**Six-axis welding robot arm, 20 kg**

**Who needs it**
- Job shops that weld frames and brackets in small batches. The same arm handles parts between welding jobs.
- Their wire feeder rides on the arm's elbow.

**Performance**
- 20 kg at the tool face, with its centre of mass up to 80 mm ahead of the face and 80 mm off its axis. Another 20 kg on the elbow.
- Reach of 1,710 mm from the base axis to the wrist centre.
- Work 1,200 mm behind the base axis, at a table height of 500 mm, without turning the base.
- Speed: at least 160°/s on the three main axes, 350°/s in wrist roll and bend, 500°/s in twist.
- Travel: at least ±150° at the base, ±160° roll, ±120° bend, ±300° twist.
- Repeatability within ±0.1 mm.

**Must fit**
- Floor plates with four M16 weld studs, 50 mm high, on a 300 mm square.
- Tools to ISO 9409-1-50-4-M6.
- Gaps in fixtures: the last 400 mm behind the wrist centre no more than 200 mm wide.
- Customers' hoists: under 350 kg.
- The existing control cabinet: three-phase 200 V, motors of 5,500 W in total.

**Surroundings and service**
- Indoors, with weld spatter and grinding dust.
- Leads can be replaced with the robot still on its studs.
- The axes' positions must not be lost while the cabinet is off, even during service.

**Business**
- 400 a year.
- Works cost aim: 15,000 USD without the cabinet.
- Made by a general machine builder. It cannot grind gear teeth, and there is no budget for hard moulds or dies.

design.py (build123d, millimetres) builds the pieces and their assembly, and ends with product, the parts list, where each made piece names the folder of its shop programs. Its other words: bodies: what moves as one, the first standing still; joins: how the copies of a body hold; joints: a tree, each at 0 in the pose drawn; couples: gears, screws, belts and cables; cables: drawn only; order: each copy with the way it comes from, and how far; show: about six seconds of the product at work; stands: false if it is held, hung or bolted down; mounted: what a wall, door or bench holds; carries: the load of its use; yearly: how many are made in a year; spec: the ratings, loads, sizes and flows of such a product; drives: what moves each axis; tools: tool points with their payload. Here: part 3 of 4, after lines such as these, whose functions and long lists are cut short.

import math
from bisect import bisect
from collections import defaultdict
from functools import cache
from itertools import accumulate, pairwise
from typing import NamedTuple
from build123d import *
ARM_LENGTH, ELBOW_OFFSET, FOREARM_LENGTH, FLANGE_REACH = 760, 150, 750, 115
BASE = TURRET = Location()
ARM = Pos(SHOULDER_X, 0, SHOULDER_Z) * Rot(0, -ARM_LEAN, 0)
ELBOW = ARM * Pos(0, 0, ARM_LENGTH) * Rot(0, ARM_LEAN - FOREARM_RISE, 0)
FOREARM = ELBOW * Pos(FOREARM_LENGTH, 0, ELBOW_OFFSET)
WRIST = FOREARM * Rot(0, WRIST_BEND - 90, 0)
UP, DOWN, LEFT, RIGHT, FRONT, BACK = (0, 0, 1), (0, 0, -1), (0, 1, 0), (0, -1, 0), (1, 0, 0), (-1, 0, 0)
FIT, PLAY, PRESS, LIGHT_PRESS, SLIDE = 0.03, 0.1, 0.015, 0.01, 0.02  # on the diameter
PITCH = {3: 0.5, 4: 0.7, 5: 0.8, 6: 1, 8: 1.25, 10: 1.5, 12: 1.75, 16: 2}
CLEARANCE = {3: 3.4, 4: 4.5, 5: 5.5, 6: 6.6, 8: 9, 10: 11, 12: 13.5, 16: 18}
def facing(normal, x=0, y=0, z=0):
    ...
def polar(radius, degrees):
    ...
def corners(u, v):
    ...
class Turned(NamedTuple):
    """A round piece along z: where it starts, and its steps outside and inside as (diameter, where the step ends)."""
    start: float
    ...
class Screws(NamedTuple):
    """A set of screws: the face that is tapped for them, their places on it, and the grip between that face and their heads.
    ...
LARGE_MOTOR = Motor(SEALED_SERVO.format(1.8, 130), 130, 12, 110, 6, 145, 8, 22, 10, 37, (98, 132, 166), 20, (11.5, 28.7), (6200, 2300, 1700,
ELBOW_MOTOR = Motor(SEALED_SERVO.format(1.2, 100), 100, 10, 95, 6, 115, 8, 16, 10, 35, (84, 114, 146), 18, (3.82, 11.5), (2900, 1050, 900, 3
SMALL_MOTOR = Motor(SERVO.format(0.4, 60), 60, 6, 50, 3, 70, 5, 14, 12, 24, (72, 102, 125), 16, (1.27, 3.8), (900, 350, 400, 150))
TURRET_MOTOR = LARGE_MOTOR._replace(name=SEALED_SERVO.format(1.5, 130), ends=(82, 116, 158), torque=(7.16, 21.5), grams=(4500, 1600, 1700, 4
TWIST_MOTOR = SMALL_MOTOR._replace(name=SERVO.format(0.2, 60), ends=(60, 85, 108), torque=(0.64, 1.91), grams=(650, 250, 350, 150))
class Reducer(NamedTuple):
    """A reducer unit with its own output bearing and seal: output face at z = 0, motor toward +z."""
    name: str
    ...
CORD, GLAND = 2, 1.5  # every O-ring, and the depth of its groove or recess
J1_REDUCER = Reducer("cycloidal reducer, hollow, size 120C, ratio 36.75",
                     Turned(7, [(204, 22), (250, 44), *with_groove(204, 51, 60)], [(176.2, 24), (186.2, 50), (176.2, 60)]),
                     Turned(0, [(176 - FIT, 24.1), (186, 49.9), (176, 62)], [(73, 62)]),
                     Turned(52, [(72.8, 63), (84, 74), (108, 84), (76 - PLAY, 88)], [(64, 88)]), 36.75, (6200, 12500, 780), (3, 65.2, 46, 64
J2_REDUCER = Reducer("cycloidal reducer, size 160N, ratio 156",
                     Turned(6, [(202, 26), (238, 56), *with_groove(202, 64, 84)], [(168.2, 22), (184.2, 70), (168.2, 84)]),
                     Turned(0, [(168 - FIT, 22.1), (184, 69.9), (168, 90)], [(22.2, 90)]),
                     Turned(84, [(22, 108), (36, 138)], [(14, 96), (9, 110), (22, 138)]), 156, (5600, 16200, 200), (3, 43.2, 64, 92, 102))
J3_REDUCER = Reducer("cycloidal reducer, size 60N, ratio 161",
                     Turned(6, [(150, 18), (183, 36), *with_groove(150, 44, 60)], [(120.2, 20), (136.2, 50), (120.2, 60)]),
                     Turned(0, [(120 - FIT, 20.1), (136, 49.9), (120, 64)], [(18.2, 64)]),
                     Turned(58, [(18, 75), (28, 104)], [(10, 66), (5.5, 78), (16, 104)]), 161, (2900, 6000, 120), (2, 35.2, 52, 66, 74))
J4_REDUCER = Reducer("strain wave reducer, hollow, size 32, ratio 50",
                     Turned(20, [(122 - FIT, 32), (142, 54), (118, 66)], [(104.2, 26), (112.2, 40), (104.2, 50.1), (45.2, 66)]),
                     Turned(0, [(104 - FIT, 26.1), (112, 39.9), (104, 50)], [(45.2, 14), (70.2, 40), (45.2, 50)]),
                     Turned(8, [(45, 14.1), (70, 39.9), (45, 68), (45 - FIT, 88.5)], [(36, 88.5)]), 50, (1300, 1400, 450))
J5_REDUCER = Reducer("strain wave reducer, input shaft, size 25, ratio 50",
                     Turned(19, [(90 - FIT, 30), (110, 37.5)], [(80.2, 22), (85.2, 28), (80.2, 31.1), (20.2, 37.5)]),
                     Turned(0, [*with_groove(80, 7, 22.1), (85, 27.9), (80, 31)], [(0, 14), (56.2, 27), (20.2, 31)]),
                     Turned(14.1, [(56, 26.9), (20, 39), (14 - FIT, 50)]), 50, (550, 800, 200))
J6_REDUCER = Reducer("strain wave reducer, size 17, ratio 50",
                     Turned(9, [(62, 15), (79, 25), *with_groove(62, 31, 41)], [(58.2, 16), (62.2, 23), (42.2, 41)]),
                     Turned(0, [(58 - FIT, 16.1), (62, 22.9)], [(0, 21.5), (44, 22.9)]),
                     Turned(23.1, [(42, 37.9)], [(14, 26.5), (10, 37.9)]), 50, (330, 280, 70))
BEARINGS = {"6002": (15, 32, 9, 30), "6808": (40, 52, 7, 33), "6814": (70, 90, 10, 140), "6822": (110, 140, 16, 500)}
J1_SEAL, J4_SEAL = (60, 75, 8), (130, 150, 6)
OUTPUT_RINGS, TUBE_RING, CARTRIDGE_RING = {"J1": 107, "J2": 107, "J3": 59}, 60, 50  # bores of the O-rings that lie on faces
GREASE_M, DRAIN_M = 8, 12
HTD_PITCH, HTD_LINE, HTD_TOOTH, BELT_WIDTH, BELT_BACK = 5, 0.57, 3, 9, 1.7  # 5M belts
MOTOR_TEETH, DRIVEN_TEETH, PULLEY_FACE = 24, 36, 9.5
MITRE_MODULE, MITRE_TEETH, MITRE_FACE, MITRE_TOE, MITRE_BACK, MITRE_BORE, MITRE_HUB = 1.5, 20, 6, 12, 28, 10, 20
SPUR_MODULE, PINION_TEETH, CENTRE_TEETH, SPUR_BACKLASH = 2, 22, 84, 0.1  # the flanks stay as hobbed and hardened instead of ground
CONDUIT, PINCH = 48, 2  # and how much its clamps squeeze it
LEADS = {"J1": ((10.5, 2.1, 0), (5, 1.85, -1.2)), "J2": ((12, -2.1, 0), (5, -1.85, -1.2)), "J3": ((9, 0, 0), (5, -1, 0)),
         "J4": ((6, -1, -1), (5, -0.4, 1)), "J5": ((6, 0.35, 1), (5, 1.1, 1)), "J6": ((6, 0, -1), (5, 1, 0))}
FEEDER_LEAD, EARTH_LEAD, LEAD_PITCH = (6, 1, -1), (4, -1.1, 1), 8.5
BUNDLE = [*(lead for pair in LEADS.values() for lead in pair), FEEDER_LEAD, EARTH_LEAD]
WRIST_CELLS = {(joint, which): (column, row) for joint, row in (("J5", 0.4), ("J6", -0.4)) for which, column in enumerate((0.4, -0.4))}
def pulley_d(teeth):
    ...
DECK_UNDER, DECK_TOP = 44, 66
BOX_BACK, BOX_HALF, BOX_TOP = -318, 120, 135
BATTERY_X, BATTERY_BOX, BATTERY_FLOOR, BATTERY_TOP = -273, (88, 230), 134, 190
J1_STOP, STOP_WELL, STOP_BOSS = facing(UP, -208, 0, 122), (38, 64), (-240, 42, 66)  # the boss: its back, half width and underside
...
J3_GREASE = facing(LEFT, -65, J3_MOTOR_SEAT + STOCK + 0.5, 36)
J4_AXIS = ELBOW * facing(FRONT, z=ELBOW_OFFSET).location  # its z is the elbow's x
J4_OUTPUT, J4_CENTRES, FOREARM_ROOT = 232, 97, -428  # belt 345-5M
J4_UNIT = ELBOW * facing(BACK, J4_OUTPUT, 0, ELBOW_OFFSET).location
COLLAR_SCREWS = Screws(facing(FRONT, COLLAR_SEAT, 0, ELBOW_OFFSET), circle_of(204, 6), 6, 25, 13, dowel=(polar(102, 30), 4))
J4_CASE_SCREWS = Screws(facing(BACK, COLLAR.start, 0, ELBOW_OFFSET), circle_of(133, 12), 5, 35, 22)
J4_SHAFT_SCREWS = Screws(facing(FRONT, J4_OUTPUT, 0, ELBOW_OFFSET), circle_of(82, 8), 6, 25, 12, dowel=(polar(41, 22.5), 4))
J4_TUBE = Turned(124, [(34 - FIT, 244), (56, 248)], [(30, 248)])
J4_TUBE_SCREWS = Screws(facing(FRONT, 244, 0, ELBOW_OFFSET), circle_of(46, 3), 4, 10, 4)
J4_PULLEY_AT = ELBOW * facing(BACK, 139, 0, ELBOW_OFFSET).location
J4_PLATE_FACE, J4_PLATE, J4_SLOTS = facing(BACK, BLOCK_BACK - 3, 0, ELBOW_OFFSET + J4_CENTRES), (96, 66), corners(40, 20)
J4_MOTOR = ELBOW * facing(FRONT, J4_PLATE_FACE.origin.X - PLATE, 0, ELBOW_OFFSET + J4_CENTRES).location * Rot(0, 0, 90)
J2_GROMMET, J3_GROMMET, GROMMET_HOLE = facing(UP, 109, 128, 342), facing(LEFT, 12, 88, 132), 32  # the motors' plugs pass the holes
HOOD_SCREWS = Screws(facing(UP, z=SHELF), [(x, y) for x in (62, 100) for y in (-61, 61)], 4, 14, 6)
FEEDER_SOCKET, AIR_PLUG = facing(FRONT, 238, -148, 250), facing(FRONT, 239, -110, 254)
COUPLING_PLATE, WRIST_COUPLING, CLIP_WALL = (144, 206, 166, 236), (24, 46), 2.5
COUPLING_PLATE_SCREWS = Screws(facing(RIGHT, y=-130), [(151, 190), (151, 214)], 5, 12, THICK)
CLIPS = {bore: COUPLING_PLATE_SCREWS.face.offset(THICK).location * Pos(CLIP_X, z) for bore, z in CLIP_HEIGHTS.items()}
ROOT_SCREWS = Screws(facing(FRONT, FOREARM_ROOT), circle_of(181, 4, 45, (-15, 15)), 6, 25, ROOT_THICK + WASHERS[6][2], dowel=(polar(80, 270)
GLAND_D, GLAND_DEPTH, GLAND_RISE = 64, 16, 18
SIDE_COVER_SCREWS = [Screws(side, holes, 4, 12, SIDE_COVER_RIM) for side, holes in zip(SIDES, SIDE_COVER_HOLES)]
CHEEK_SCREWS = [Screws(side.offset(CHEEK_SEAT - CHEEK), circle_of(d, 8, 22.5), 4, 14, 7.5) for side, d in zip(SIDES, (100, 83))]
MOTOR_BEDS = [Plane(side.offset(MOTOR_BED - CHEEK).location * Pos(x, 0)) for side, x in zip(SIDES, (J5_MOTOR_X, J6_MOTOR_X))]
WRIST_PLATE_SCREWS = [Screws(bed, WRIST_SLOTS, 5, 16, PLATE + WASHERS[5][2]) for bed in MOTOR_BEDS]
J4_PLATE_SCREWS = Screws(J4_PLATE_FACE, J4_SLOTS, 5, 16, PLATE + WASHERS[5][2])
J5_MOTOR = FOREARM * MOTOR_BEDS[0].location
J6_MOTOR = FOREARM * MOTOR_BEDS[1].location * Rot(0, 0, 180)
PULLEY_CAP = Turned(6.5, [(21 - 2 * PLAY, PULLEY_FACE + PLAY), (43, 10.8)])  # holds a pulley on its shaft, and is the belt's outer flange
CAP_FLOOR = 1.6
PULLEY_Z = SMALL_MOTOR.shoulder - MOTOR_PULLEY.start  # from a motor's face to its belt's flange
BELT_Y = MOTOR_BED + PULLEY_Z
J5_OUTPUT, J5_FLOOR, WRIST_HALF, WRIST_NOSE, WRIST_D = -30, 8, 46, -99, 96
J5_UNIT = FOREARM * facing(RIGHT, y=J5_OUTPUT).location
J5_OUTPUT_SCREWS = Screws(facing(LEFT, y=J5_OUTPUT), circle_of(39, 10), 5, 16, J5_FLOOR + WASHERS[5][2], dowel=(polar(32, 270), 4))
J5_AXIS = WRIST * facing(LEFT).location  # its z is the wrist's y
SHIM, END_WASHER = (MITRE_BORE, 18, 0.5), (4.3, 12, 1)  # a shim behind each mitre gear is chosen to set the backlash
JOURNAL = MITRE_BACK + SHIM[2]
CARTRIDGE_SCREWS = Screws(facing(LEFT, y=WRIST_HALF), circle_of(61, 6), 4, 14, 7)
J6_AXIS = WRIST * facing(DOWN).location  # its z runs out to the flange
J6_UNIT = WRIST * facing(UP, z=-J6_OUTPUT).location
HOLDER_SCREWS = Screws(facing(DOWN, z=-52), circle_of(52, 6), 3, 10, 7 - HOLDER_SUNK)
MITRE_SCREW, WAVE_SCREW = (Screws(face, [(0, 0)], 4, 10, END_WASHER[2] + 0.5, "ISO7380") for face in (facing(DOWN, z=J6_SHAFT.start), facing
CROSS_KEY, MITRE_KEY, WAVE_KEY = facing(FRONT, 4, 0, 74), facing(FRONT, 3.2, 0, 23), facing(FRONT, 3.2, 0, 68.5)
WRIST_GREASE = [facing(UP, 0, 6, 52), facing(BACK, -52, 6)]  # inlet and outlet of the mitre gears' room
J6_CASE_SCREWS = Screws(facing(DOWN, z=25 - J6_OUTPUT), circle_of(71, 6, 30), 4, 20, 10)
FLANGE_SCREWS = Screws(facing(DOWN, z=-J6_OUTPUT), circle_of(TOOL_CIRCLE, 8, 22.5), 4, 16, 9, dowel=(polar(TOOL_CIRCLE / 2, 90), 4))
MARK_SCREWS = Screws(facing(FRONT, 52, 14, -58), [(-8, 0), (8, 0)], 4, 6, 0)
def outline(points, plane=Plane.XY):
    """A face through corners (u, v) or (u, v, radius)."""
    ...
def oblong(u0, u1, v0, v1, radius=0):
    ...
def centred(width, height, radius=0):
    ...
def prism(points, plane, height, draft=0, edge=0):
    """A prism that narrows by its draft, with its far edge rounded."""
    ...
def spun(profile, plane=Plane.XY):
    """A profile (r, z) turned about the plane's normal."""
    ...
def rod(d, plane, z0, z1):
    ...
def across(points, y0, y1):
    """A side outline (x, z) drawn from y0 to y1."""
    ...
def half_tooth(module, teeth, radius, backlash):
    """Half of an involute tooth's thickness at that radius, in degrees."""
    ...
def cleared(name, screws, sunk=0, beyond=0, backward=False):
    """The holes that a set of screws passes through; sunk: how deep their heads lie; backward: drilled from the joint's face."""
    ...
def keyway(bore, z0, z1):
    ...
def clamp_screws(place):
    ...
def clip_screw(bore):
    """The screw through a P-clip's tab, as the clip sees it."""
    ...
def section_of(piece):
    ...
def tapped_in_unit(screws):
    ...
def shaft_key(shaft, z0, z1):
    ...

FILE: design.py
def make_reducer_input(joint):
    sizes = JOINT_UNITS[joint].reducer.drive
    with BuildPart() as drive:
        revolve(section_of(sizes), Axis.Z)
        if joint == "J1":
            tapped_in_unit(INPUT_THREADS[joint])
        elif joint in ("J2", "J3"):
            keyway(sizes.inner[-1][0], sizes.inner[-2][1], sizes.end)
        elif joint == "J4":
            add([Rot(0, 0, turn) * prism(oblong(22, 24, -8, 8), facing(UP, z=sizes.end - 14), 15) for turn in (0, -90)], mode=Mode.SUBTRACT)
        elif joint == "J5":
            add(shaft_key(SMALL_MOTOR.shaft, sizes.end - 10, sizes.end - 1))
            tapped_in_unit(INPUT_THREADS[joint])
        else:
            keyway(MITRE_BORE, sizes.inner[0][1], sizes.end)
    return drive.part


def make_mitre_gear():
    """The cones' apex is the origin, and the back face lies at z = MITRE_BACK."""
    pitch, cos45 = MITRE_MODULE * MITRE_TEETH / 2, math.sqrt(0.5)
    toe = 1 - MITRE_FACE * cos45 / pitch
    on_back = lambda h, share=1: (share * (pitch + h * cos45), share * (pitch - h * cos45))
    heights = [MITRE_MODULE * h for h in (-1.25, -0.7, -0.2, 0.3, 0.7, 1.1)]
    turned = lambda h: 180 / MITRE_TEETH - half_tooth(MITRE_MODULE, MITRE_TEETH / cos45, pitch / cos45 + h, 0.12) / cos45
    gap = [(*polar(on_back(h)[0], way * turned(h)), on_back(h)[1]) for way in (1, -1) for h in heights[::way]]
    wires = [Wire.make_polygon([Vector(p) * (share / Vector(p).dot(Vector(1, 0, 1) / (2 * pitch))) for p in gap]) for share in (toe - 0.1, 1.1)]
    space = Solid.make_loft(wires, ruled=True)
    low, high = -1.6 * MITRE_MODULE, MITRE_MODULE
    blank = [(MITRE_BORE / 2, MITRE_TOE), (on_back(low, toe)[0], MITRE_TOE), on_back(high, toe), on_back(high), on_back(low - 1), (MITRE_HUB / 2, on_back(low - 1)[1]), (MITRE_HUB / 2, MITRE_BACK), (MITRE_BORE / 2, MITRE_BACK)]
    with BuildPart() as gear:
        revolve(outline(blank, Plane.XZ), Axis.Z)
        add([Rot(0, 0, 360 * k / MITRE_TEETH) * space for k in range(MITRE_TEETH)], mode=Mode.SUBTRACT)
        keyway(MITRE_BORE, MITRE_TOE, MITRE_BACK)
    return gear.part


def make_belt(centres, driven):
    """From the motor's pulley at the origin to the driven one on +x; its teeth are drawn on the two free runs only"""
    r0, r1 = pulley_d(MOTOR_TEETH) / 2, pulley_d(driven) / 2
    slant = math.degrees(math.asin((r1 - r0) / centres))

    def loop(out):
        a, b = ([Vector(x, 0) + Vector(polar(r + out, turn)) for turn in turns] for x, r, turns in ((0, r0, (90 + slant, 180, 270 - slant)), (centres, r1, (-90 - slant, 0, 90 + slant))))
        return Face(Wire([Edge.make_three_point_arc(*a), Edge.make_line(a[2], b[0]), Edge.make_three_point_arc(*b), Edge.make_line(b[2], a[0])]))

    with BuildPart() as belt:
        with BuildSketch():
            add(loop(BELT_BACK))
            add(loop(0), mode=Mode.SUBTRACT)
            with Locations(*[Rot(0, 0, way * slant) * Pos(s, way * (r0 - 0.4)) for way in (1, -1) for s in range(15, int(centres) - 14, HTD_PITCH)]):
                Circle(HTD_TOOTH / 2)
        extrude(amount=BELT_WIDTH)
    return belt.part


def make_floor_stud():
    r, (collar, high) = ANCHOR_M / 2, WELD_COLLAR
    return spun([(0, 0), (collar / 2, 0), (collar / 2, high - 2), (r, high), (r, ANCHOR_STUD - 0.6), (r - 0.6, ANCHOR_STUD), (0, ANCHOR_STUD)])


def make_nut(m):
    flats, height = NUTS[m]
    with BuildPart() as nut:
        with BuildSketch():
            RegularPolygon(flats / 2, 6, major_radius=False)
        extrude(amount=height)
        revolve(outline([(m / 2, 0), (flats / 2, 0), (flats / 2 + 2, 1.2), (flats / 2 + 2, height - 1.2), (flats / 2, height), (m / 2, height)], Plane.XZ), Axis.Z, mode=Mode.INTERSECT)
    return nut.part


def make_dowel(d):
    return spun([(0, 0), (0.4 * d, 0), (d / 2, 0.1 * d), (d / 2, 2.9 * d), (0.4 * d, 3 * d), (0, 3 * d)])


def make_key(width, length, height):
    return prism(centred(width - FIT, length - FIT, width / 2 - FIT), Plane.XY, height)


def with_stud(solid, m, length):
    return solid + spun([(0, 1), (m / 2, 1), (m / 2, 0.5 - length), (m / 2 - 0.5, -length), (0, -length)])


def make_round_pad(d, height):
    return with_stud(spun([(0, 0), (d / 2, 0), (d / 2, height, 3), (0, height)]), *PAD_STUD)


def make_square_pad():
    return with_stud(prism(centred(SQUARE_PAD[0], SQUARE_PAD[0], 10), Plane.XY, SQUARE_PAD[1], edge=3), *PAD_STUD)


def make_eye_bolt():
    """DIN 580 M12: eye 54 outside and 30 inside, collar 30."""
    return with_stud(spun([(0, 0), (15, 0), (15, 4), (9, 11), (0, 11)]) + Solid.make_torus(21, 6, facing(LEFT, z=27)), 12, 20)


def make_hex_plug():
    with BuildPart() as plug:
        with BuildSketch():
            RegularPolygon(8.5, 6, major_radius=False)
        extrude(amount=7)
    return with_stud(plug.part, 12, 10)


def make_grease_nipple():
    with BuildPart() as nipple:
        with BuildSketch():
            RegularPolygon(4.5, 6, major_radius=False)
        extrude(amount=3)
        revolve(outline([(0, 3), (3.3, 3), (2.4, 6), (3.25, 7.5), (2.2, 10), (0, 10)], Plane.XZ), Axis.Z)
    return with_stud(nipple.part, GREASE_M, 6)


def make_feeder_socket():
    return with_stud(spun([(0, 0), (16, 0), (16, 6), (13, 7), (13, 12), (16, 13), (16, 34, 3), (0, 34)]), 16, 9)


def make_grommet():
    r = GROMMET_HOLE / 2
    return spun([(9.5, -8), (r + 0.2, -8), (r + 0.2, 0), (r + 4, 0), (r + 4, 3, 1), (12, 4), (11.5, 10), (9.5, 10)])


def make_guide_bush(sizes):
    return spun(sizes.profile())


def make_harness_insert():
    """As it lies in its clamp: a hole for each lead, squeezed to the lead's size."""
    width, height = INSERT
    with BuildPart() as insert:
        add(across(oblong(-width / 2, width / 2, 0, height + INSERT_SQUEEZE, THIN), -CLAMP_WIDTH / 2, CLAMP_WIDTH / 2))
        add([rod(d, facing(LEFT, column * LEAD_PITCH, 0, height / 2 - row * LEAD_PITCH), -CLAMP_WIDTH, CLAMP_WIDTH) for d, column, row in BUNDLE], mode=Mode.SUBTRACT)
    return insert.part


def make_root_gland():
    """As it lies in its seat, which squeezes it onto the wrist's four leads."""
    with BuildPart() as gland:
        with BuildSketch():
            Circle(GLAND_D / 2 + 0.3)
            for (joint, which), (column, row) in WRIST_CELLS.items():
                with Locations((column * LEAD_PITCH, GLAND_RISE + row * LEAD_PITCH)):
                    Circle(LEADS[joint][which][0] / 2, mode=Mode.SUBTRACT)
        extrude(amount=GLAND_DEPTH - 4)
    return gland.part


def make_p_clip(bore):
    """DIN 3016, with its rubber lining; the loop's axis runs along y."""
    screw, loop = clip_screw(bore), facing(LEFT, z=bore / 2 + CLIP_WALL)
    with BuildPart() as clip:
        add(rod(bore + 2 * CLIP_WALL, loop, -6, 6))
        add(prism(oblong(screw.points[0][0] - 6, 0, -6, 6), Plane.XY, screw.grip))
        add(rod(bore, loop, -6, 6), mode=Mode.SUBTRACT)
        cleared("screw hole", screw)
    return clip.part


def make_wrist_coupling():
    d, length = WRIST_COUPLING
    return spun(Turned(-length / 2, [(d - 3, 6 - length / 2), (d, 8), (d - 2, 10), (d, length / 2 - 6), (d - 3, length / 2)]).profile())


def make_arm_coupling():
    with BuildPart() as coupling:
        add(prism(centred(*ARM_COUPLING[:2], 3), Plane.XY, ARM_COUPLING[2], edge=2))
        add(prism(centred(14, ARM_COUPLING[1] + 20, 4), Plane.XY, COUPLING_SCREWS.grip))
        with Locations(*COUPLING_SCREWS.points):
            Cylinder(CLEARANCE[4] / 2, 10, mode=Mode.SUBTRACT)
    return coupling.part


def make_base_socket(flange, square, barrel):
    """A round socket with a square flange and a keyed shell."""
    with BuildPart() as socket:
        add(prism(centred(flange, flange, 5), Plane.XY, SOCKET_SCREWS.grip))
        revolve(section_of(Turned(-SOCKET_DEPTH, [(barrel, 2), (barrel + 1, 16), (barrel + 3, 30)], [(0, 10), (barrel - 5, 30)])), Axis.Z)
        add(prism(oblong(-2, 2, barrel / 2 - 5, barrel / 2 - 1), facing(UP, z=9), 20))
        with Locations(*corners(square / 2, square / 2)):
            Cylinder(CLEARANCE[4] / 2, 20, mode=Mode.SUBTRACT)
    return socket.part


def make_battery():
    with BuildPart() as pack:
        add(prism(centred(*BATTERY[:2], 4), Plane.XY, BATTERY[2], edge=3))
        add(prism(centred(12, 80, 3), Plane.XY, BATTERY_SCREWS.grip))
        with Locations(*BATTERY_SCREWS.points):
            Cylinder(CLEARANCE[3] / 2, 10, mode=Mode.SUBTRACT)
    return pack.part


# ---------------------------------------------------------------- Where each copy stands, and on which body
PLACES, BODIES, PIECES, FASTENERS = defaultdict(list), defaultdict(list), {}, {}
IVORY, BLUE, BLACK = "#f1ecdc paint", "#1f4a8f paint", "#17151a paint"


def place(piece, body, *locations):
    """Notes copies of a piece, and gives their names."""
    first = len(PLACES[piece])
    PLACES[piece] += locations
    names = [f"{piece}-{first + k + 1}" for k in range(len(locations))]
    BODIES[body] += names
    return names


def made(piece, material, finish):
    PIECES[piece] = {"folder": piece.lower().replace(" ", "_"), "material": material, "finish": finish}


def bought(piece, name, finish="steel", material="steel", grams=None, threads=None):
    PIECES[piece] = {"bought": name, "finish": finish, "material": material, **({"grams": grams} if grams else {}), **({"threads": threads} if threads else {})}


def put(names, way, travel):
    return {"put": names, "from": [round(v, 6) for v in way], "travel": travel}


def axis_of(location, sign=1):
    return sign * location.z_axis.direction


def fit(piece, body, location, travel, sign=1):
    """Places one copy, and gives the step that brings it along its own z."""
    return put(place(piece, body, location), axis_of(location, sign), travel)


def fasten(piece, body, screws, link=BASE, finish="blackened steel", travel=0):
    """Places a set of screws, and gives the step that drives them. Cap screws are class 12.9, and all are set with thread-locking compound.

    In or on aluminium they are tightened to what its T6 temper bears: M5 8 kN, M6 10 kN, M8 20 kN, M12 48 kN.
    """
    screws = screws.moved(link)
    FASTENERS[piece] = (screws.standard, screws.m, screws.length)
    PIECES[piece] = {"bought": f"{screws.standard} M{screws.m}x{screws.length}", "finish": finish}
    return put(place(piece, body, *screws.heads()), screws.face.z_dir, travel or screws.length + 2)


def washers(piece, body, screws, link, finish):
    """A washer under each head of a set of screws."""
    screws = screws.moved(link)
    PIECES[piece] = {"bought": f"ISO7089 M{screws.m}", "finish": finish}
    return put(place(piece, body, *[head * Pos(0, 0, -WASHERS[screws.m][2]) for head in screws.heads()]), screws.face.z_dir, 20)


def dowel(body, screws, link, seat):
    """The pin that clocks a bolted joint, pressed half way into the tapped piece."""
    point, d = screws.dowel
    PIECES[piece := f"Dowel {d}"] = {"bought": f"ISO2338 {d}x{3 * d}", "finish": "steel"}
    step = fit(piece, body, link * screws.face.location * Pos(*point, -1.5 * d), 3 * d)
    JOINS.append([*step["put"], seat, "press"])
    return step


def aside(name, steps, way, travel):
    return [{"group": name, "steps": steps}, put(["@" + name], way, travel)]


def female(screws):
    ends = lambda u, v: [list(screws.face.from_local_coords((u, v, z))) for z in (0, -screws.thread_depth)]
    return [dict(zip(("from", "to"), ends(u, v)), male=False, d=screws.m, pitch=PITCH[screws.m]) for u, v in screws.points]


def male(m, length):
    return [{"male": True, "d": m, "pitch": PITCH[m], "from": [0, 0, 0], "to": [0, 0, -length]}]


def end_screw(motor):
    """The screw in the end of a motor's shaft, which holds a gear by a washer or a pulley by its cap."""
    length, grip = (20, 3.5) if motor.end_thread == 8 else (16, 2.6) if motor is ELBOW_MOTOR else (12, 1 + CAP_FLOOR)
    return Screws(facing(UP, z=motor.reach), [(0, 0)], motor.end_thread, length, grip, "ISO7380")


class JointUnit(NamedTuple):
    """A joint's reducer: where its case and its output stand, and their screws as each of them sees them."""
    reducer: Reducer
    case: Location
    output: Location
    case_screws: Screws
    output_screws: Screws


def joint_unit(reducer, case, output, case_screws, output_screws):
    return JointUnit(reducer, case, output, case_screws.seen_from(case), output_screws.seen_from(output))


J1_UNIT = Pos(0, 0, DECK_TOP)
JOINT_UNITS = {
    "J1": joint_unit(J1_REDUCER, J1_UNIT, J1_UNIT, J1_CASE_SCREWS, J1_CARRIER_SCREWS),
    "J2": joint_unit(J2_REDUCER, J2_AXIS, ARM * facing(LEFT, y=J2_OUTPUT).location, J2_CASE_SCREWS, J2_HUB_SCREWS.moved(ARM)),
    "J3": joint_unit(J3_REDUCER, J3_AXIS, ARM * facing(LEFT, 0, J3_OUTPUT, ARM_LENGTH).location, J3_CASE_SCREWS.moved(ELBOW), J3_HUB_SCREWS.moved(ARM)),
    "J4": joint_unit(J4_REDUCER, J4_UNIT, J4_UNIT, J4_CASE_SCREWS.moved(ELBOW), J4_SHAFT_SCREWS.moved(ELBOW)),
    "J5": joint_unit(J5_REDUCER, J5_UNIT, WRIST * facing(RIGHT, y=J5_OUTPUT).location, CHEEK_SCREWS[0].moved(FOREARM), J5_OUTPUT_SCREWS.moved(WRIST)),
    "J6": joint_unit(J6_REDUCER, J6_UNIT, J6_UNIT, J6_CASE_SCREWS.moved(WRIST), FLANGE_SCREWS.moved(WRIST))}
CENTRE_GEAR_AT = Rot(0, 0, J1_MOTOR_ANGLE)
INPUT_THREADS = {"J1": CENTRE_GEAR_SCREWS.moved(CENTRE_GEAR_AT).seen_from(J1_UNIT), "J5": end_screw(SMALL_MOTOR)._replace(face=facing(UP, z=J5_REDUCER.drive.end))}
JOINT_MOTORS = {"J1": (TURRET_MOTOR, J1_MOTOR), "J2": (LARGE_MOTOR, J2_MOTOR), "J3": (ELBOW_MOTOR, J3_MOTOR), "J4": (SMALL_MOTOR, J4_MOTOR), "J5": (SMALL_MOTOR, J5_MOTOR), "J6": (TWIST_MOTOR, J6_MOTOR)}
J4_SET_SCREWS = [facing(normal, *(30 * v for v in normal[:2]), -12) for normal in (FRONT, RIGHT)]
JOINS = []

# The foundry delivers the four load-bearing aluminium castings heat treated to T6, before they are machined.
for piece, material, finish in [
        ("Base", "cast iron", BLUE), ("Turret", "ductile iron", IVORY),
        *[(p, "aluminium A356", IVORY) for p in ("Lower arm", "Elbow housing", "Elbow cover", "Forearm", "Right forearm cover", "Left forearm cover", "Wrist body", "Motor hood")],
        ("J4 collar", "aluminium 6061-T6", IVORY), ("J4 shaft", "ductile iron", IVORY),
        *[(p, "steel DC01", BLUE) for p in ("Bottom plate", "Battery lid")], ("Connector plate", "mild steel S235", BLUE),
        *[(p, "steel DC01", IVORY) for p in ("Cable box cover", "Top cover", "Arm cover")],
        *[(p, "steel DC01", "zinc steel") for p in ("Conduit clamp", "Harness clamp", "Harness bracket", "Coupling plate")],
        ("J1 stop pin", "structural steel S355", "blackened steel"), *[(p, "mild steel S235", "zinc steel") for p in ("Wrist motor plate", "J4 motor plate")],
        *[(p, "case-hardening steel 16MnCr5", "steel") for p in ("J1 centre gear", "J1 pinion")],
        *[(p, "steel C45", "blackened steel") for p in ("J1 cable tube", "Bevel cartridge", "J6 cross shaft", "J6 input shaft", "Tool flange", "Pulley cap")],
        *[(p, "aluminium 6061-T6", "aluminium") for p in ("J4 cable tube", "J5 support cap", "J6 bearing holder")],
        *[(p, "aluminium 7075-T6", "#6b6a60 anodised aluminium") for p in ("Motor pulley", "J4 pulley", "J5 pulley")],
        ("Battery board", "FR4", "green")]:
    made(piece, material, finish)


def reducer(joint, case_body, output_body, input_body, input_turn=0):
    """The three parts of a reducer, which go in together."""
    unit, names = JOINT_UNITS[joint], []
    threads = {"output": female(unit.output_screws), "input": female(INPUT_THREADS[joint]) if joint in INPUT_THREADS else None}
    for part, body, at, grams in zip(("case", "output", "input"), (case_body, output_body, input_body), (unit.case, unit.output, unit.case * Rot(0, 0, input_turn)), unit.reducer.grams):
        bought(f"{joint} reducer {part}", unit.reducer.name, "blackened steel" if part == "case" else "steel", grams=grams, threads=threads.get(part))
        names += place(f"{joint} reducer {part}", body, at)
    return {"put": names}


def motor(joint, body, rotor_turn=0):
    """The four parts of a servo motor, which go in together."""
    (sizes, at), names = JOINT_MOTORS[joint], []
    for part, grams in zip(("stator", "rotor", "brake", "encoder"), sizes.grams):
        turns = part == "rotor"
        bought(f"{joint} motor {part}", sizes.name, "steel" if turns else BLACK, grams=grams, threads=female(end_screw(sizes)) if turns else None)
        names += place(f"{joint} motor {part}", f"{joint} rotor" if turns else body, at * Rot(0, 0, rotor_turn * turns))
    return {"put": names}


def o_ring(bore, body, at, sign=1):
    PIECES[piece := f"O-ring {bore}"] = {"bought": f"ORING {bore}x{CORD}", "finish": "black rubber", "material": "rubber NBR"}
    return fit(piece, body, at, 30, sign)


def pilot_ring(pilot, body, at, z, sign=1):
    return o_ring(round(pilot - 2 * GLAND), body, at * Pos(0, 0, z), sign)


def output_ring(joint, body):
    """Keeps the grease inside the bolts on a cycloidal reducer's output face."""
    return o_ring(OUTPUT_RINGS[joint], body, JOINT_UNITS[joint].output * Pos(0, 0, -GLAND / 2))


def bearing(number, at, outer, inner, sign=1):
    """outer, inner: the body of each ring, and for the one that is pressed, its seat. The press pushes on that ring alone."""
    names = []
    for ring, (body, *seat), share in (("outer", outer, 0.6), ("inner", inner, 0.4)):
        piece = f"Bearing {number} {ring}"
        bought(piece, f"BEARING {number}" if number == "6002" else f"sealed ball bearing {number}", grams=round(share * BEARINGS[number][3]))
        names += place(piece, body, at)
        if seat:
            JOINS.append([names[-1], *seat, "press"])
    return put(names, axis_of(at, sign), 90)


def lip_seal(joint, sizes, body, at, seat, sign=1):
    bought(f"{joint} lip seal", "lip seal {} x {} x {}".format(*sizes), "black rubber", "rubber NBR")
    JOINS.append([f"{joint} lip seal-1", seat, "press"])
    return fit(f"{joint} lip seal", body, at, 90, sign)


def pulley(piece, body, at):
    """A keyed pulley with the cap and screw that hold it on its shaft."""
    screw = end_screw(SMALL_MOTOR)._replace(face=facing(UP, z=PULLEY_CAP.start - 1))
    return [fit(piece, body, at, 25), fit("Pulley cap", body, at, 10), fasten("Pulley screw", body, screw, at)]


def small_motor(joint, body, plate, plate_at, plate_screws, link, sign):
    """A 60 flange motor on its slotted plate, with its pulley."""
    at = JOINT_MOTORS[joint][1]
    steps = [motor(joint, body), put(place(plate, body, plate_at), axis_of(at), 30), fasten("Small motor screw", body, SMALL_MOTOR.screws(at, 12)),
             *pulley("Motor pulley", f"{joint} rotor", at * Pos(0, 0, PULLEY_Z))]
    return [*aside(f"{joint} motor", steps, axis_of(at, sign), 150), washers("Plate washer", body, plate_screws, link, "zinc steel"), fasten("Motor plate screw", body, plate_screws, link)]


def belt(joint, body, at, length):
    bought(f"{joint} belt", f"timing belt HTD {length}-5M-9", "black rubber", "rubber CR")
    return {"put": place(f"{joint} belt", body, at * Pos(0, 0, (PULLEY_FACE - BELT_WIDTH) / 2)), "in_place": "wound"}


def end_fixing(body, screw, at):
    """The washer and screw that clamp a keyed hub against its shaft's shoulder."""
    return [fit("End washer", body, at * screw.heads()[0] * Pos(0, 0, -END_WASHER[2]), 10), fasten("End screw", body, screw, at)]


def mitre_gear(body, at):
    return [fit("Shim", body, at * Pos(0, 0, MITRE_BACK), 20, -1), fit("Small key", body, at * MITRE_KEY.location, 10), fit("Mitre gear", body, at, 30, -1), *end_fixing(body, MITRE_SCREW, at)]


def bevel_shaft(shaft, housing, body, at, turn, far):
    """The far bearing is pressed onto the shaft, the housing slides over it, and the near bearing is pressed on after."""
    turned = at * Rot(0, 0, turn)
    far, near = (bearing("6002", at * Pos(0, 0, z), ("wrist",), (body, f"{shaft}-1"), -1) for z in (far, JOURNAL))
    return [{"put": place(shaft, body, turned)}, far, fit(housing, "wrist", at, 70, -1), near, *mitre_gear(body, turned)]


def conduit_clamp(body, at):
    return [fit("Conduit clamp", body, at, 80), fasten("Clamp screw", body, clamp_screws(at))]


def grommet(body, at, seat):
    JOINS.append([f"Grommet-{len(PLACES['Grommet']) + 1}", seat, "press"])
    return fit("Grommet", body, at, 30)


def guide_bush(joint, body, at):
    JOINS.append([f"{joint} guide bush-{len(PLACES[joint + ' guide bush']) + 1}", f"{joint} cable tube-1", "press"])
    return fit(f"{joint} guide bush", body, at, 20)


def harness_clamp(body, at, turn, path):
    """The split insert and the saddle are closed on the leads outside; then the bracket is brought to its wall."""
    steps = [{"put": place("Harness bracket", body, at * Rot(0, 0, 90))}, fit("Harness insert", body, at * Rot(0, 0, turn), 40),
             fit("Harness clamp", body, at, 40), fasten("Clamp screw", body, clamp_screws(at))]
    return [{"group": f"{body} clamp", "steps": steps}, {"put": [f"@{body} clamp"], "path": path}, fasten("Bracket screw", body, BRACKET_SCREWS, at)]


def coupling_plate():
    """One P-clip holds the wrist's coupling and the other its leads."""
    steps = [{"put": place("Coupling plate", "elbow", ELBOW * COUPLING_PLATE_SCREWS.face.location)}]
    for bore, at in CLIPS.items():
        bought(f"P-clip {bore}", f"P-clip DIN 3016 {bore} x 12, rubber lined", "zinc steel")
        steps += [fit(f"P-clip {bore}", "elbow", ELBOW * at, 20), fasten("Clamp screw", "elbow", clip_screw(bore), ELBOW * at)]
    JOINS.append(["Wrist coupling-1", f"P-clip {WRIST_COUPLING[0]}-1", "clamp"])
    steps.append(fit("Wrist coupling", "elbow", WRIST_COUPLING_AT, 40, -1))
    return [*aside("coupling plate", steps, RIGHT, 70), fasten("Bracket screw", "elbow", COUPLING_PLATE_SCREWS, ELBOW, travel=60)]


def earth_point(body, screw, link):
    """A lug on a machined face that is left bare of paint."""
    return [fit("Earth lug", body, link * screw.face.location * Pos(*screw.points[0]), 70), fasten("Earth screw", body, screw, link, "zinc steel", 70)]


def grease_plug(body, face, link):
    return fasten("Grease plug", body, Screws(face, [(0, 0)], GREASE_M, 8, 0, "ISO4026"), link, "zinc steel")


def anchor(point):
    """A washer and its nut come in sideways under the turret's skirt."""
    return [{"put": place(piece, "base", Pos(*point, z)), "path": [[0, 0, 30], [*point, 0]]} for piece, z in (("Anchor washer", ANCHOR_SEAT), ("Anchor nut", ANCHOR_SEAT + WASHERS[ANCHOR_M][2]))]


def root_bolts(way):
    """The forearm's two bolts on that side are laid in beside it with their washers, then driven home along it."""
    bolts = ROOT_SCREWS._replace(points=[p for p in ROOT_SCREWS.points if Vector(0, *p).normalized().dot(Vector(way)) > 0.8])
    path = [axis_of(J4_AXIS, bolts.length + 2), axis_of(FOREARM * facing(way).location, 90)]
    return [{"put": step["put"], "path": [[round(v, 4) for v in move] for move in path]}
            for step in (washers("Forearm washer", "forearm", bolts, FOREARM, "blackened steel"), fasten("Forearm bolt", "forearm", bolts, FOREARM))]


def covered(piece, body, screw, screws, link=BASE):
    """A cover and its screws. Covers are bedded on liquid gasket"""
    return [fit(piece, body, link * screws.face.location, 30), fasten(screw, body, screws, link)]


bought("Round stop pad", "urethane buffer 32 x 24 with M8 stud", "#d8b96a plastic", "TPU", 30, male(*PAD_STUD))
bought("Rear stop pad", "urethane buffer 40 x 20 with M8 stud", "#d8b96a plastic", "TPU", 40, male(*PAD_STUD))
bought("Stop sleeve", "urethane sleeve 28 x 36 x 40", "#d8b96a plastic", "TPU")
bought("Square stop pad", "urethane buffer 44 x 44 x 20 with M8 stud", "#d8b060 plastic", "TPU", 55, male(*PAD_STUD))
bought("Eye bolt", "eye bolt DIN 580 M12", "#cfc08a zinc steel", threads=male(12, 20))
bought("Hex plug", "hexagon plug M12", "brass", "brass", threads=male(12, 10))
bought("Feeder socket", "wire feeder socket, 10 poles, with cap", "#2a2630 plastic", "PA6", 45, male(16, 9))
bought("Grease nipple", "grease nipple DIN 71412 A M8", "#cfc08a zinc steel", threads=male(GREASE_M, 6))
bought("Grommet", "split rubber grommet for a 32 hole", "black rubber", "rubber NBR")
bought("Harness insert", "split rubber clamp insert 52 x 28 for 14 leads", "black rubber", "rubber NBR")
bought("Root gland", "split rubber gland 64 for 4 leads", "black rubber", "rubber NBR")
bought("J1 guide bush", "nylon flanged bush 51 x 54 x 15", "white plastic", "PA6")
bought("J4 guide bush", "nylon flanged bush 25 x 30 x 15", "white plastic", "PA6")
bought("Arm coupling", "keyed plug and socket with latch, 250 V, 6 poles for 30 A and 60 for 10 A", "#2a2630 plastic", "PA6", 110)
bought("Wrist coupling", "keyed round plug and socket, 250 V, 8 poles for 10 A and 18 for 3 A", "aluminium", "aluminium", 50)
bought("Power socket", "round socket, 250 V, 4 poles for 80 A, 9 for 46 A and 16 for 13 A, size 40", "aluminium", "aluminium", 330)
bought("Encoder socket", "round socket, 54 poles, 50 V 5 A, size 32", "aluminium", "aluminium", 170)
bought("Battery", "lithium battery pack 3.6 V 5 Ah, two AA cells in a holder, with lead and keyed plug", "#20202a plastic", "ABS", 70)
bought("Board spacer", "nylon spacer 3.2 x 6 x 6", "white plastic", "PA6")
bought("Pinion washer", "shaft end washer 9 x 30 x 2.5", "blackened steel")
bought("Key", "parallel key DIN 6885 A 5 x 5 x 10")
bought("Small key", "parallel key DIN 6885 A 3 x 3 x 8")
bought("Shim", "shim ring 10 x 18 x 0.5")
bought("End washer", "large washer ISO 7093 M4", "blackened steel")
bought("Mitre gear", "ground mitre gear, module 1.5, 20 teeth, bore 10 with keyway", grams=32)
bought("Earth lug", "ring terminal M5 for 4 mm2", "brass", "brass")
bought("Floor stud", f"weld stud ISO 13918 PD M{ANCHOR_M} x {ANCHOR_STUD}", threads=[{"male": True, "d": ANCHOR_M, "pitch": 2, "from": [0, 0, ANCHOR_STUD], "to": [0, 0, ANCHOR_M]}])
PIECES["Earth nut"] = {"bought": "ISO4032 M5", "finish": "zinc steel"}
for piece, name in (("Anchor washer", f"ISO7089 M{ANCHOR_M}"), ("Anchor nut", f"ISO4032 M{ANCHOR_M}")):
    PIECES[piece] = {"bought": name, "finish": "#b9b48a zinc steel"}

# ---------------------------------------------------------------- Order of assembly
# The leads have no step. Their plugs pass every bush, hole and slit conduit, and they are laid in when the arm stands, before the split
# inserts and grommets, the clamps and the connector plate; they come out the same way, with the robot on its studs
PINION_TURN = (360 - J1_MOTOR_ANGLE - 180 / PINION_TEETH) % (360 / PINION_TEETH)  # a gap faces the centre gear's tooth
PINION_AT = J1_MOTOR * Rot(0, 0, PINION_TURN)
JOINS += [["J1 stop pin-1", "Base-1", "press"], ["Stop sleeve-1", "J1 stop pin-1", "press"], ["Root gland-1", "Forearm-1", "press"]]

pedestal = [
    {"put": place("Turret", "turret", TURRET)},
    lip_seal("J1", J1_SEAL, "turret", facing(DOWN, z=184).location, "Turret-1"),
    *aside("J1 reducer", [reducer("J1", "turret", "base", "J1 centre gear"), pilot_ring(204, "turret", J1_UNIT, 51), dowel("base", J1_CARRIER_SCREWS, BASE, "J1 reducer output-1"),
                          fit("J1 centre gear", "J1 centre gear", CENTRE_GEAR_AT, 30), fasten("Centre gear screw", "J1 centre gear", CENTRE_GEAR_SCREWS, CENTRE_GEAR_AT),
                          bearing("6814", Pos(0, 0, CENTRE_GEAR.outer[1][1]), ("turret",), ("J1 centre gear", "J1 centre gear-1"))], DOWN, 90),
    fasten("J1 case bolt", "turret", J1_CASE_SCREWS),
    *aside("base", [{"put": place("Base", "base", BASE)}, output_ring("J1", "base"), fit("J1 stop pin", "base", J1_STOP.location, 130),
                    fit("Stop sleeve", "base", J1_STOP.offset(STOP_PIN.outer[1][1]).location, 70),
                    fasten("Drain plug", "base", Screws(J1_DRAIN, [(0, 0)], DRAIN_M, 12, 0, "ISO4026"), finish="zinc steel")], DOWN, 130),
    fasten("J1 output bolt", "base", J1_CARRIER_SCREWS), o_ring(TUBE_RING, "base", Pos(0, 0, DECK_UNDER + GLAND / 2), -1),
    *aside("J1 tube", [{"put": place("J1 cable tube", "base", BASE)}, guide_bush("J1", "base", facing(DOWN, z=J1_TUBE.inner[0][1]).location),
                       guide_bush("J1", "base", Pos(0, 0, J1_TUBE.end))], DOWN, 200),
    fasten("J1 tube screw", "base", J1_TUBE_SCREWS),
    *covered("Bottom plate", "base", "Bottom screw", BOTTOM_SCREWS)]

WRIST_COUPLING_AT = ELBOW * CLIPS[WRIST_COUPLING[0]] * facing(LEFT, z=WRIST_COUPLING[0] / 2 + CLIP_WALL).location
EARTH_OUTSIDE = EARTH_SCREW.face.location * Pos(*EARTH_SCREW.points[0])
EARTH_INSIDE = EARTH_OUTSIDE * Pos(0, 0, -CONNECTOR_THICK) * Rot(180, 0, 0)
connectors = [
    fit("Connector plate", "base", CONNECTOR_FACE.location, 10),
    *[fit(piece, "base", SOCKET_SCREWS.face.location * Pos(u, 0), 40) for piece, (u, *_) in zip(("Power socket", "Encoder socket"), SOCKETS)],
    fasten("Socket screw", "base", SOCKET_SCREWS), fit("Earth lug", "base", EARTH_OUTSIDE, 10), fasten("Earth screw", "base", EARTH_SCREW, finish="zinc steel"),
    fit("Earth lug", "base", EARTH_INSIDE, 10), fit("Earth nut", "base", EARTH_INSIDE * Pos(0, 0, EARTH_LUG[2]), 10)]

j1_motor = [
    motor("J1", "turret", PINION_TURN), pilot_ring(TURRET_MOTOR.pilot, "turret", J1_MOTOR, 3), fit("J1 pinion", "J1 rotor", PINION_AT, 40),
    fit("Pinion washer", "J1 rotor", PINION_AT * Pos(0, 0, J1_PINION.end), 10), fasten("Pinion screw", "J1 rotor", end_screw(TURRET_MOTOR), PINION_AT)]


def cycloidal_joint(joint, body, output_body, case_screws, motor_screws, link, pilots, groove):
    """A reducer from the right, its motor from the left, and the screw that draws the input gear onto the motor's shaft."""
    unit, (sizes, at) = JOINT_UNITS[joint], JOINT_MOTORS[joint]
    head, floor = unit.reducer.drive.inner[0][1], unit.reducer.drive.inner[1][1] + 1
    draw = Screws(facing(DOWN, z=floor), [(0, 0)], sizes.end_thread, 30 if joint == "J2" else 25, floor - head)
    steps = [reducer(joint, body, output_body, f"{joint} rotor"), pilot_ring(pilots, body, unit.case, groove), dowel(output_body, unit.output_screws, unit.output, f"{joint} reducer output-1")]
    return [*aside(f"{joint} reducer", steps, RIGHT, 170),
            fasten(f"{joint} case bolt", body, case_screws, link),
            *aside(f"{joint} motor", [motor(joint, body, -90), pilot_ring(sizes.pilot, body, at, 3)], LEFT, 120),
            fasten("Motor bolt", body, motor_screws), fasten(f"{joint} input gear screw", f"{joint} rotor", draw, unit.case)]


def j4_drive():
    shaft = [{"put": place("J4 shaft", "forearm", J4_AXIS)}, dowel("forearm", ROOT_SCREWS, FOREARM, "J4 shaft-1")]
    cartridge = [
        {"put": place("J4 collar", "elbow", J4_AXIS)},
        bearing("6822", J4_AXIS * Pos(0, 0, 284), ("elbow", "J4 collar-1"), ("forearm",)),
        lip_seal("J4", J4_SEAL, "elbow", J4_AXIS * facing(DOWN, z=306.5).location, "J4 collar-1", -1),
        {**put([], axis_of(J4_UNIT), 60), **reducer("J4", "elbow", "forearm", "J4 input")}, fasten("J4 case screw", "elbow", J4_CASE_SCREWS, ELBOW),
        dowel("forearm", J4_SHAFT_SCREWS, ELBOW, "J4 reducer output-1"), *aside("J4 shaft", shaft, axis_of(J4_AXIS), 100), fasten("J4 output screw", "forearm", J4_SHAFT_SCREWS, ELBOW),
        fit("J4 cable tube", "forearm", J4_AXIS, 210), fasten("J4 tube screw", "forearm", J4_TUBE_SCREWS, ELBOW),
        guide_bush("J4", "forearm", J4_AXIS * Pos(0, 0, J4_TUBE.end)), guide_bush("J4", "forearm", J4_AXIS * facing(DOWN, z=J4_TUBE.start).location),
        fit("J4 pulley", "J4 input", J4_PULLEY_AT, 45),
        *[fasten("J4 set screw", "J4 input", Screws(face, [(0, 0)], 5, 8, 0, "ISO4026"), J4_PULLEY_AT) for face in J4_SET_SCREWS]]
    return [dowel("elbow", COLLAR_SCREWS, ELBOW, "Elbow housing-1"), *aside("J4 cartridge", cartridge, axis_of(J4_AXIS), 150), fasten("Collar screw", "elbow", COLLAR_SCREWS, ELBOW, IVORY),
            *small_motor("J4", "elbow", "J4 motor plate", ELBOW * J4_PLATE_FACE.location, J4_PLATE_SCREWS, ELBOW, -1),
            belt("J4", "elbow", J4_MOTOR * Pos(0, 0, PULLEY_Z) * Rot(0, 0, 180), 345)]


def wrist_drive():
    turn = 180 / MITRE_TEETH  # a tooth faces the other gear's gap
    cross = J5_AXIS * Rot(0, 0, turn)
    *j6_unit, wave_generator = reducer("J6", "wrist", "flange", "J6 input")["put"]
    j6_input = [*bevel_shaft("J6 input shaft", "J6 bearing holder", "J6 input", J6_AXIS, 0, 48), fit("Small key", "J6 input", J6_AXIS * WAVE_KEY.location, 10),
                put([wave_generator], axis_of(J6_AXIS), 20), *end_fixing("J6 input", WAVE_SCREW, J6_AXIS)]
    cartridge = [*bevel_shaft("J6 cross shaft", "Bevel cartridge", "J6 cross shaft", J5_AXIS, turn, 57), fit("Key", "J6 cross shaft", cross * CROSS_KEY.location, 10)]
    left = FOREARM * facing(LEFT).location
    cap = [{"put": place("J5 support cap", "forearm", left)}, bearing("6808", left * Pos(0, 0, 59), ("forearm", "J5 support cap-1"), ("wrist",), -1)]
    body = [{"put": place("Wrist body", "wrist", WRIST)}, *[grease_plug("wrist", port, WRIST) for port in WRIST_GREASE]]
    return [*aside("wrist body", body, axis_of(J4_AXIS), 200),
            *aside("J5 reducer", [reducer("J5", "forearm", "wrist", "J5 input"), pilot_ring(80, "wrist", J5_UNIT, 7, -1),
                                  dowel("wrist", J5_OUTPUT_SCREWS, WRIST, "J5 reducer output-1")], RIGHT, 60),
            washers("J5 output washer", "wrist", J5_OUTPUT_SCREWS, WRIST, "blackened steel"), fasten("J5 output screw", "wrist", J5_OUTPUT_SCREWS, WRIST),
            fasten("Cheek screw", "forearm", CHEEK_SCREWS[0], FOREARM),
            *aside("J6 input", j6_input, axis_of(J6_AXIS), 100), fasten("Holder screw", "wrist", HOLDER_SCREWS, WRIST, travel=60),
            *aside("J6 reducer", [{"put": j6_unit}, pilot_ring(62, "wrist", J6_UNIT, 31)], axis_of(J6_AXIS), 50),
            fasten("J6 case screw", "wrist", J6_CASE_SCREWS, WRIST), dowel("flange", FLANGE_SCREWS, WRIST, "J6 reducer output-1"),
            fit("Tool flange", "flange", J6_AXIS, 20), fasten("Flange screw", "flange", FLANGE_SCREWS, WRIST),
            o_ring(CARTRIDGE_RING, "wrist", J5_AXIS * Pos(0, 0, WRIST_HALF - GLAND / 2)), *aside("bevel cartridge", cartridge, LEFT, 80), fasten("Cartridge screw", "wrist", CARTRIDGE_SCREWS, WRIST),
            *aside("support cap", cap, LEFT, 40), fasten("Cheek screw", "forearm", CHEEK_SCREWS[1], FOREARM), fasten("Zero mark screw", "wrist", MARK_SCREWS, WRIST),
            *pulley("J5 pulley", "J5 input", FOREARM * facing(RIGHT, y=-BELT_Y).location), *pulley("Motor pulley", "J6 cross shaft", cross * Pos(0, 0, BELT_Y)),
            *[step for joint, bed, screws in zip(("J5", "J6"), MOTOR_BEDS, WRIST_PLATE_SCREWS) for step in small_motor(joint, "forearm", "Wrist motor plate", FOREARM * bed.location, screws, FOREARM, 1)],
            *[belt(joint, "forearm", FOREARM * bed.offset(PULLEY_Z).location, length) for joint, bed, length in zip(("J5", "J6"), MOTOR_BEDS, (650, 800))]]


ORDER = [
    {"put": place("Floor stud", "base", *[Pos(*point) for point in ANCHORS])},
    *aside("pedestal", pedestal, UP, 50),
    *[step for point in ANCHORS for step in anchor(point)],
    *aside("J1 motor", j1_motor, UP, 290), fasten("J1 motor bolt", "turret", J1_MOTOR_SCREWS),
    *cycloidal_joint("J2", "turret", "lower arm", J2_CASE_SCREWS, J2_MOTOR_SCREWS, TURRET, 202, 64),
    *aside("lower arm", [{"put": place("Lower arm", "lower arm", ARM)}, output_ring("J2", "lower arm"), output_ring("J3", "lower arm")], RIGHT, 100),
    washers("Hub washer", "lower arm", J2_HUB_SCREWS, ARM, "blackened steel"), fasten("J2 hub bolt", "lower arm", J2_HUB_SCREWS, ARM),
    *aside("elbow", [{"put": place("Elbow housing", "elbow", ELBOW)}, *cycloidal_joint("J3", "elbow", "lower arm", J3_CASE_SCREWS, J3_MOTOR_SCREWS, ELBOW, 150, 44), *j4_drive()], LEFT, 150),
    washers("Hub washer", "lower arm", J3_HUB_SCREWS, ARM, "blackened steel"), fasten("J3 hub bolt", "lower arm", J3_HUB_SCREWS, ARM),
    *aside("forearm", [{"put": place("Forearm", "forearm", FOREARM)}, *wrist_drive(),
                       fit("Root gland", "forearm", FOREARM * facing(FRONT, FOREARM_ROOT + 4).location, 20, -1)], axis_of(J4_AXIS), 40),
    *[step for way in (UP, DOWN, LEFT, RIGHT) for step in root_bolts(way)],
    grease_plug("lower arm", J2_HUB_PLUG, ARM), grease_plug("lower arm", J3_HUB_PLUG, ARM),
    fit("Grease nipple", "turret", J1_GREASE.location, 260), fit("Grease nipple", "turret", J2_GREASE.location, 20), fit("Grease nipple", "elbow", ELBOW * J3_GREASE.location, 20),
    *harness_clamp("base", BASE_CLAMP, 180, [[-34, 0, 0], [0, 0, 20], [-100, 0, 0]]), *harness_clamp("turret", POST_CLAMP, 0, [[24, 0, 0], [0, 100, 0], [-18, 0, 0], [0, 0, 220]]),
    *aside("connector plate", connectors, BACK, 40), fasten("Connector plate screw", "base", CONNECTOR_SCREWS),
    fit("Arm coupling", "turret", COUPLING_SCREWS.face.location, 70), fasten("Coupling screw", "turret", COUPLING_SCREWS, travel=70), *coupling_plate(),
    *earth_point("base", BASE_EARTH, BASE), *earth_point("lower arm", ARM_EARTH, ARM),
    grommet("turret", J2_GROMMET.location, "Turret-1"), grommet("elbow", ELBOW * J3_GROMMET.location, "Elbow housing-1"),
    fit("Feeder socket", "elbow", ELBOW * FEEDER_SOCKET.location, 20), fit("Hex plug", "elbow", ELBOW * AIR_PLUG.location, 20),
    *conduit_clamp("turret", TURRET_CLAMP), *[step for at in ARM_CLAMPS for step in conduit_clamp("lower arm", ARM * at)],
    put(place("Board spacer", "base", *[BOARD_SCREWS.face.location * Pos(*p) for p in BOARD_SCREWS.points]), UP, 70),
    fit("Battery board", "base", BOARD_SCREWS.face.offset(BOARD_RISE).location, 70), fasten("Board screw", "base", BOARD_SCREWS, travel=70),
    fit("Battery", "base", BATTERY_SCREWS.face.location, 70), fasten("Battery screw", "base", BATTERY_SCREWS, travel=70),
    *covered("Battery lid", "base", "Lid screw", LID_SCREWS),
    put(place("Top cover", "turret", TURRET), (-0.6, 0, 0.8), 40), *[fasten("Top cover screw", "turret", screws) for screws in TOP_COVER_SCREWS],
    put(place("Cable box cover", "turret", BOX_COVER_SCREWS.face.location), RIGHT, 60), fasten("Cover screw", "turret", BOX_COVER_SCREWS), fasten("Cover bolt", "turret", BOX_COVER_BOLTS),
    *covered("Arm cover", "lower arm", "Cover screw", ARM_COVER_SCREWS, ARM),
    put(place("Elbow cover", "elbow", ELBOW), RIGHT, 30), fasten("Elbow cover screw", "elbow", ELBOW_COVER_SCREWS, ELBOW),
    put(place("Motor hood", "elbow", ELBOW), axis_of(J4_AXIS, -1), 150), fasten("Hood screw", "elbow", HOOD_SCREWS, ELBOW),
    *[step for side, screws in zip(("Right", "Left"), SIDE_COVER_SCREWS) for step in covered(f"{side} forearm cover", "forearm", "Forearm cover screw", screws, FOREARM)],
    fit("Square stop pad", "turret", J2_PAD.location, 30), fit("Round stop pad", "lower arm", ARM * J3_PAD.location, 30),
    fit("Rear stop pad", "turret", J2_REAR_PAD.location, 30), fit("Rear stop pad", "lower arm", ARM * J3_REAR_PAD.location, 30),
    fasten("Zero mark screw", "turret", J2_MARK_SCREWS), fasten("Zero mark screw", "lower arm", J3_MARK_SCREWS, ARM),
    *[fit("Eye bolt", "turret", Pos(*at) * Rot(0, 0, turn), 30) for at, turn in zip(EYES, (40, 0))]]

# Supply, all from the controller's cabinet (three-phase 200 V, 5 kVA), whose two-channel stop circuit cuts the drives and lets the brakes close:
#   motor rails  200 V from one servo amplifier an axis, through the power socket and that axis' power lead (U, V, W, earth and a brake pair)
#                rated, peak, core and back EMF at top speed: J1 12 A, 36 A, 2.5 mm2, 165 V; J2 20 A, 42 A, 4 mm2, 172 V; J3 7.6 A, 23 A, 1.5 mm2, 147 V,
#                all on the 46 A poles; J4 and J5 2.8 A, 8.5 A, 0.5 mm2, 137 V and J6 1.6 A, 5 A, 0.5 mm2, 121 V, on the 13 A poles
#   brake rail   24 V 4 A from the cabinet's brake relays, one output a brake and a shared return, on 13 A poles and in the same leads
#   encoder rail 5 V 1 A and one serial pair an axis, through the encoder socket and that axis' encoder lead
#   backup rail  3.6 V 1 mA from the battery through the battery board, spliced to the encoder leads at their socket;
#                a fresh pack is plugged into the board's second inlet before the old one is pulled
#   feeder rail  24 V 6 A from the welding source, through two 80 A poles to the feeder socket on the elbow
#   earth        from two 80 A poles to the screws on the connector plate, the base and the lower arm, and in each power lead to its motor's frame and link
# Three looms: from the sockets to J1, J2 and the arm coupling; from there to J3, J4, the feeder socket and the wrist coupling; from there to J5 and J6.
# Inside each conduit clamp a rubber sleeve fills the conduit, so that the clamp grips the leads too; it isn't drawn
FRAMES = {"base": BASE, "turret": TURRET, "lower arm": ARM, "elbow": ELBOW, "forearm": FOREARM}
SOCKET_BACK = BOX_BACK - CONNECTOR_THICK + SOCKET_DEPTH


def on(body, *stops, frame=None):
    """Stops (x, y, z, direction) of a cable on one body, given in its link's frame."""
    frame = Plane(frame or FRAMES[body])
    return [(body, frame.from_local_coords(s[:3]), (frame.from_local_coords(s[3]) - frame.origin).normalized()) for s in stops]


def backward(way):
    return [(body, at, -heading) for body, at, heading in way[::-1]]


def beside(way, column, row, side=LEFT):
    """A lead's place in the bundle, carried along the way without twist. side: how the columns run at its start."""
    side, stops = Vector(side), []
    for (_, _, before), (body, at, heading) in zip([way[0], *way], way):
        if before.cross(heading).length > 1e-6:
            side = side.rotate(Axis((0, 0, 0), before.cross(heading)), before.get_angle(heading))
        stops.append((body, at + (side * column + heading.cross(side) * row) * LEAD_PITCH, heading))
    return stops


def cable(d, stops, finish="black rubber"):
    return {"d": d, "finish": finish, "through": [[body, [round(v, 2) for v in at], [round(v, 4) for v in heading]] for body, at, heading in stops]}


CONDUIT_Y = CHANNEL_FLOOR - CONDUIT / 2
BASE_CLAMP_X, BASE_CLAMP_Z, POST_Y = BASE_CLAMP.position.X, BASE_CLAMP.position.Z - INSERT[1] / 2, POST_CLAMP.position.Y
THROUGH_J1 = (on("base", *[(BASE_CLAMP_X + way * CLAMP_WIDTH / 2, 0, BASE_CLAMP_Z, FRONT) for way in (-1, 1)], (-150, 0, 25.5, FRONT), (-36, 0, 25.5, FRONT), (1, 0, 62.5, UP))
              + on("turret", (0, 0, 200, UP), (0, -56, HARNESS_Z, RIGHT), *[(0, POST_Y + way * CLAMP_WIDTH / 2, HARNESS_Z, RIGHT) for way in (1, -1)]))
BACK_TO_MOTORS = on("turret", (42, -152, HARNESS_Z, FRONT), (84, -110, HARNESS_Z, LEFT), (84, 20, HARNESS_Z, LEFT))
COUPLING_ENDS = on("turret", *[(way * ARM_COUPLING[0] / 2, 0, ARM_COUPLING[2] / 2, FRONT) for way in (-1, 1)], frame=COUPLING_SCREWS.face.location)
TO_COUPLING = on("turret", (-40, -150, HARNESS_Z, BACK), (-104, -150, HARNESS_Z, BACK), (-135, -180, HARNESS_Z, RIGHT)) + COUPLING_ENDS[:1]
# Both conduits bow over their joint's axis, so that they are long enough where their two ends stand opposite.
LOWER_CONDUIT = (on("turret", (0, 0, -66, UP), (0, 0, 4, UP), frame=CONDUIT_FOOT)
                 + on("lower arm", (-6, -236, 0, (0.5, 0, 0.87)), (-14, CONDUIT_Y - 2, 125, (-0.22, 0.12, 1)), (CHANNEL_X, CONDUIT_Y, 215, UP)))
UPPER_CONDUIT = (on("lower arm", (CHANNEL_X, CONDUIT_Y, 535, UP), (-31, CONDUIT_Y, 630, (-0.04, 0, 1)), (-14, CONDUIT_Y + 2, 742, (0.5, 0.03, 0.87)))
                 + on("elbow", (0, 0, -10, UP), (0, 0, 24, UP), frame=ELBOW * SPOUT))
UP_THE_ARM = COUPLING_ENDS[1:] + on("turret", (10, -219, 247, (1, -0.1, 0))) + LOWER_CONDUIT
TO_ELBOW = UP_THE_ARM + UPPER_CONDUIT
PAST_GUARD = on("elbow", (183, -149, 119, LEFT), (160, -84, 118, (-0.65, 0.75, 0)), (108, -60, 122, BACK))
WRIST_ENDS = on("elbow", *[(0, 0, way * WRIST_COUPLING[1] / 2, UP) for way in (-1, 1)], frame=WRIST_COUPLING_AT)
THROUGH_J4 = (WRIST_ENDS[1:] + on("elbow", *[(0, v, min(CLIPS) / 2 + CLIP_WALL, LEFT) for v in (-6, 6)], frame=ELBOW * CLIPS[min(CLIPS)])
              + on("elbow", (187, -117, 259, (-0.25, 1, 0)), (168, -84, 236, (-0.4, 0.45, -0.8)), (148, -64, 180, (-0.35, 0.2, -0.9)), (110, -56, 152, BACK),
                   (82, -28, ELBOW_OFFSET, LEFT), (110, 0, ELBOW_OFFSET, FRONT))
              + on("forearm", (-500, 0, 0, FRONT), (FOREARM_ROOT + 4, 0, GLAND_RISE, FRONT), (FOREARM_ROOT + GLAND_DEPTH, 0, GLAND_RISE, FRONT)))


def plug(joint, body, which, side, heading):
    """The end of a lead on a motor's plug: where on it, and heading which way, in the motor's frame."""
    sizes, at = JOINT_MOTORS[joint]
    return on(body, (*(v + s * size / 2 for v, s, size in zip(sizes.sockets()[which], side, sizes.plug)), heading), frame=at)


def small_plug(joint, body, which):
    return plug(joint, body, which, (0, 0.65, 1), DOWN)


def from_socket(which, column, row, way):
    start = on("base", (SOCKET_BACK, SOCKETS[which][0] + 7 * column, CONNECTOR_FACE.origin.Z - (10, 4)[which] + 9 * row, FRONT))
    return start + beside(THROUGH_J1 + way, column, row)


def runs(joint, which, column, row):
    """The ways of a motor's power lead (0) or encoder lead (1), from the base's socket to its plug: one in each loom that it passes."""
    apart = (-3, 6.5)[which]
    if joint == "J1":
        height = (J1_MOTOR * Pos(TURRET_MOTOR.sockets()[which])).position.Z
        return [from_socket(which, column, row, BACK_TO_MOTORS) + on("turret", (10, 93, height + 8, (-1, 0.1, -0.1))) + plug(joint, "turret", which, BACK, FRONT)]
    if joint == "J2":
        x, y, z = J2_GROMMET.origin
        return [from_socket(which, column, row, BACK_TO_MOTORS) + on("turret", (x, y + apart, z - 22, UP), (x, y + apart, z + 24, UP), (x - 49, y + 2 * apart - 13, 484, (-0.05, -0.15, 1)))
                + plug(joint, "turret", which, LEFT, RIGHT)]
    first = from_socket(which, column, row, TO_COUPLING)
    if joint == "J3":
        x, y, z = J3_GROMMET.origin
        return [first, beside(TO_ELBOW + PAST_GUARD, column, row, UP)
                + on("elbow", (44, -44 + apart, 128, (-1, 0.6, 0)), (x + apart, y - 40, z, LEFT), (x + apart, y + 14, z, LEFT), (-31, 142 + apart, 98, (-0.8, 0, -0.6)),
                     (-104, 110 + 2 * apart, 38, (0, -0.3, -1))) + plug(joint, "elbow", which, LEFT, (-0.3, -1, 0))]
    if joint == "J4":
        return [first, beside(TO_ELBOW + PAST_GUARD, column, row, UP) + on("elbow", (48 + 16 * which, -34, 196, UP)) + small_plug(joint, "elbow", which)]
    u, v = WRIST_CELLS[joint, which]
    wrist = backward(beside(backward(THROUGH_J4), u, -v))
    over = on("forearm", *[(x, u * LEAD_PITCH, 41 if joint == "J5" else 34, FRONT) for x in ((-372, -290) if joint == "J5" else (-372,))])
    return [first, beside(TO_ELBOW, column, row, UP) + beside(WRIST_ENDS[:1], u, v), wrist + over + small_plug(joint, "forearm", which)]


def lug(body, screw, link, way):
    """The end of a lead on an earth lug, which it reaches heading that way over the lug's face."""
    (u, v), reach = screw.points[0], EARTH_LUG[1] / 2
    return on(body, (u - reach * way[0], v - reach * way[1], 2.5, way), frame=link * screw.face.location)


BOARD_TOP, BOARD_INLET = BATTERY_FLOOR + BOARD_RISE + BOARD[2], BOARD_INLETS[0]
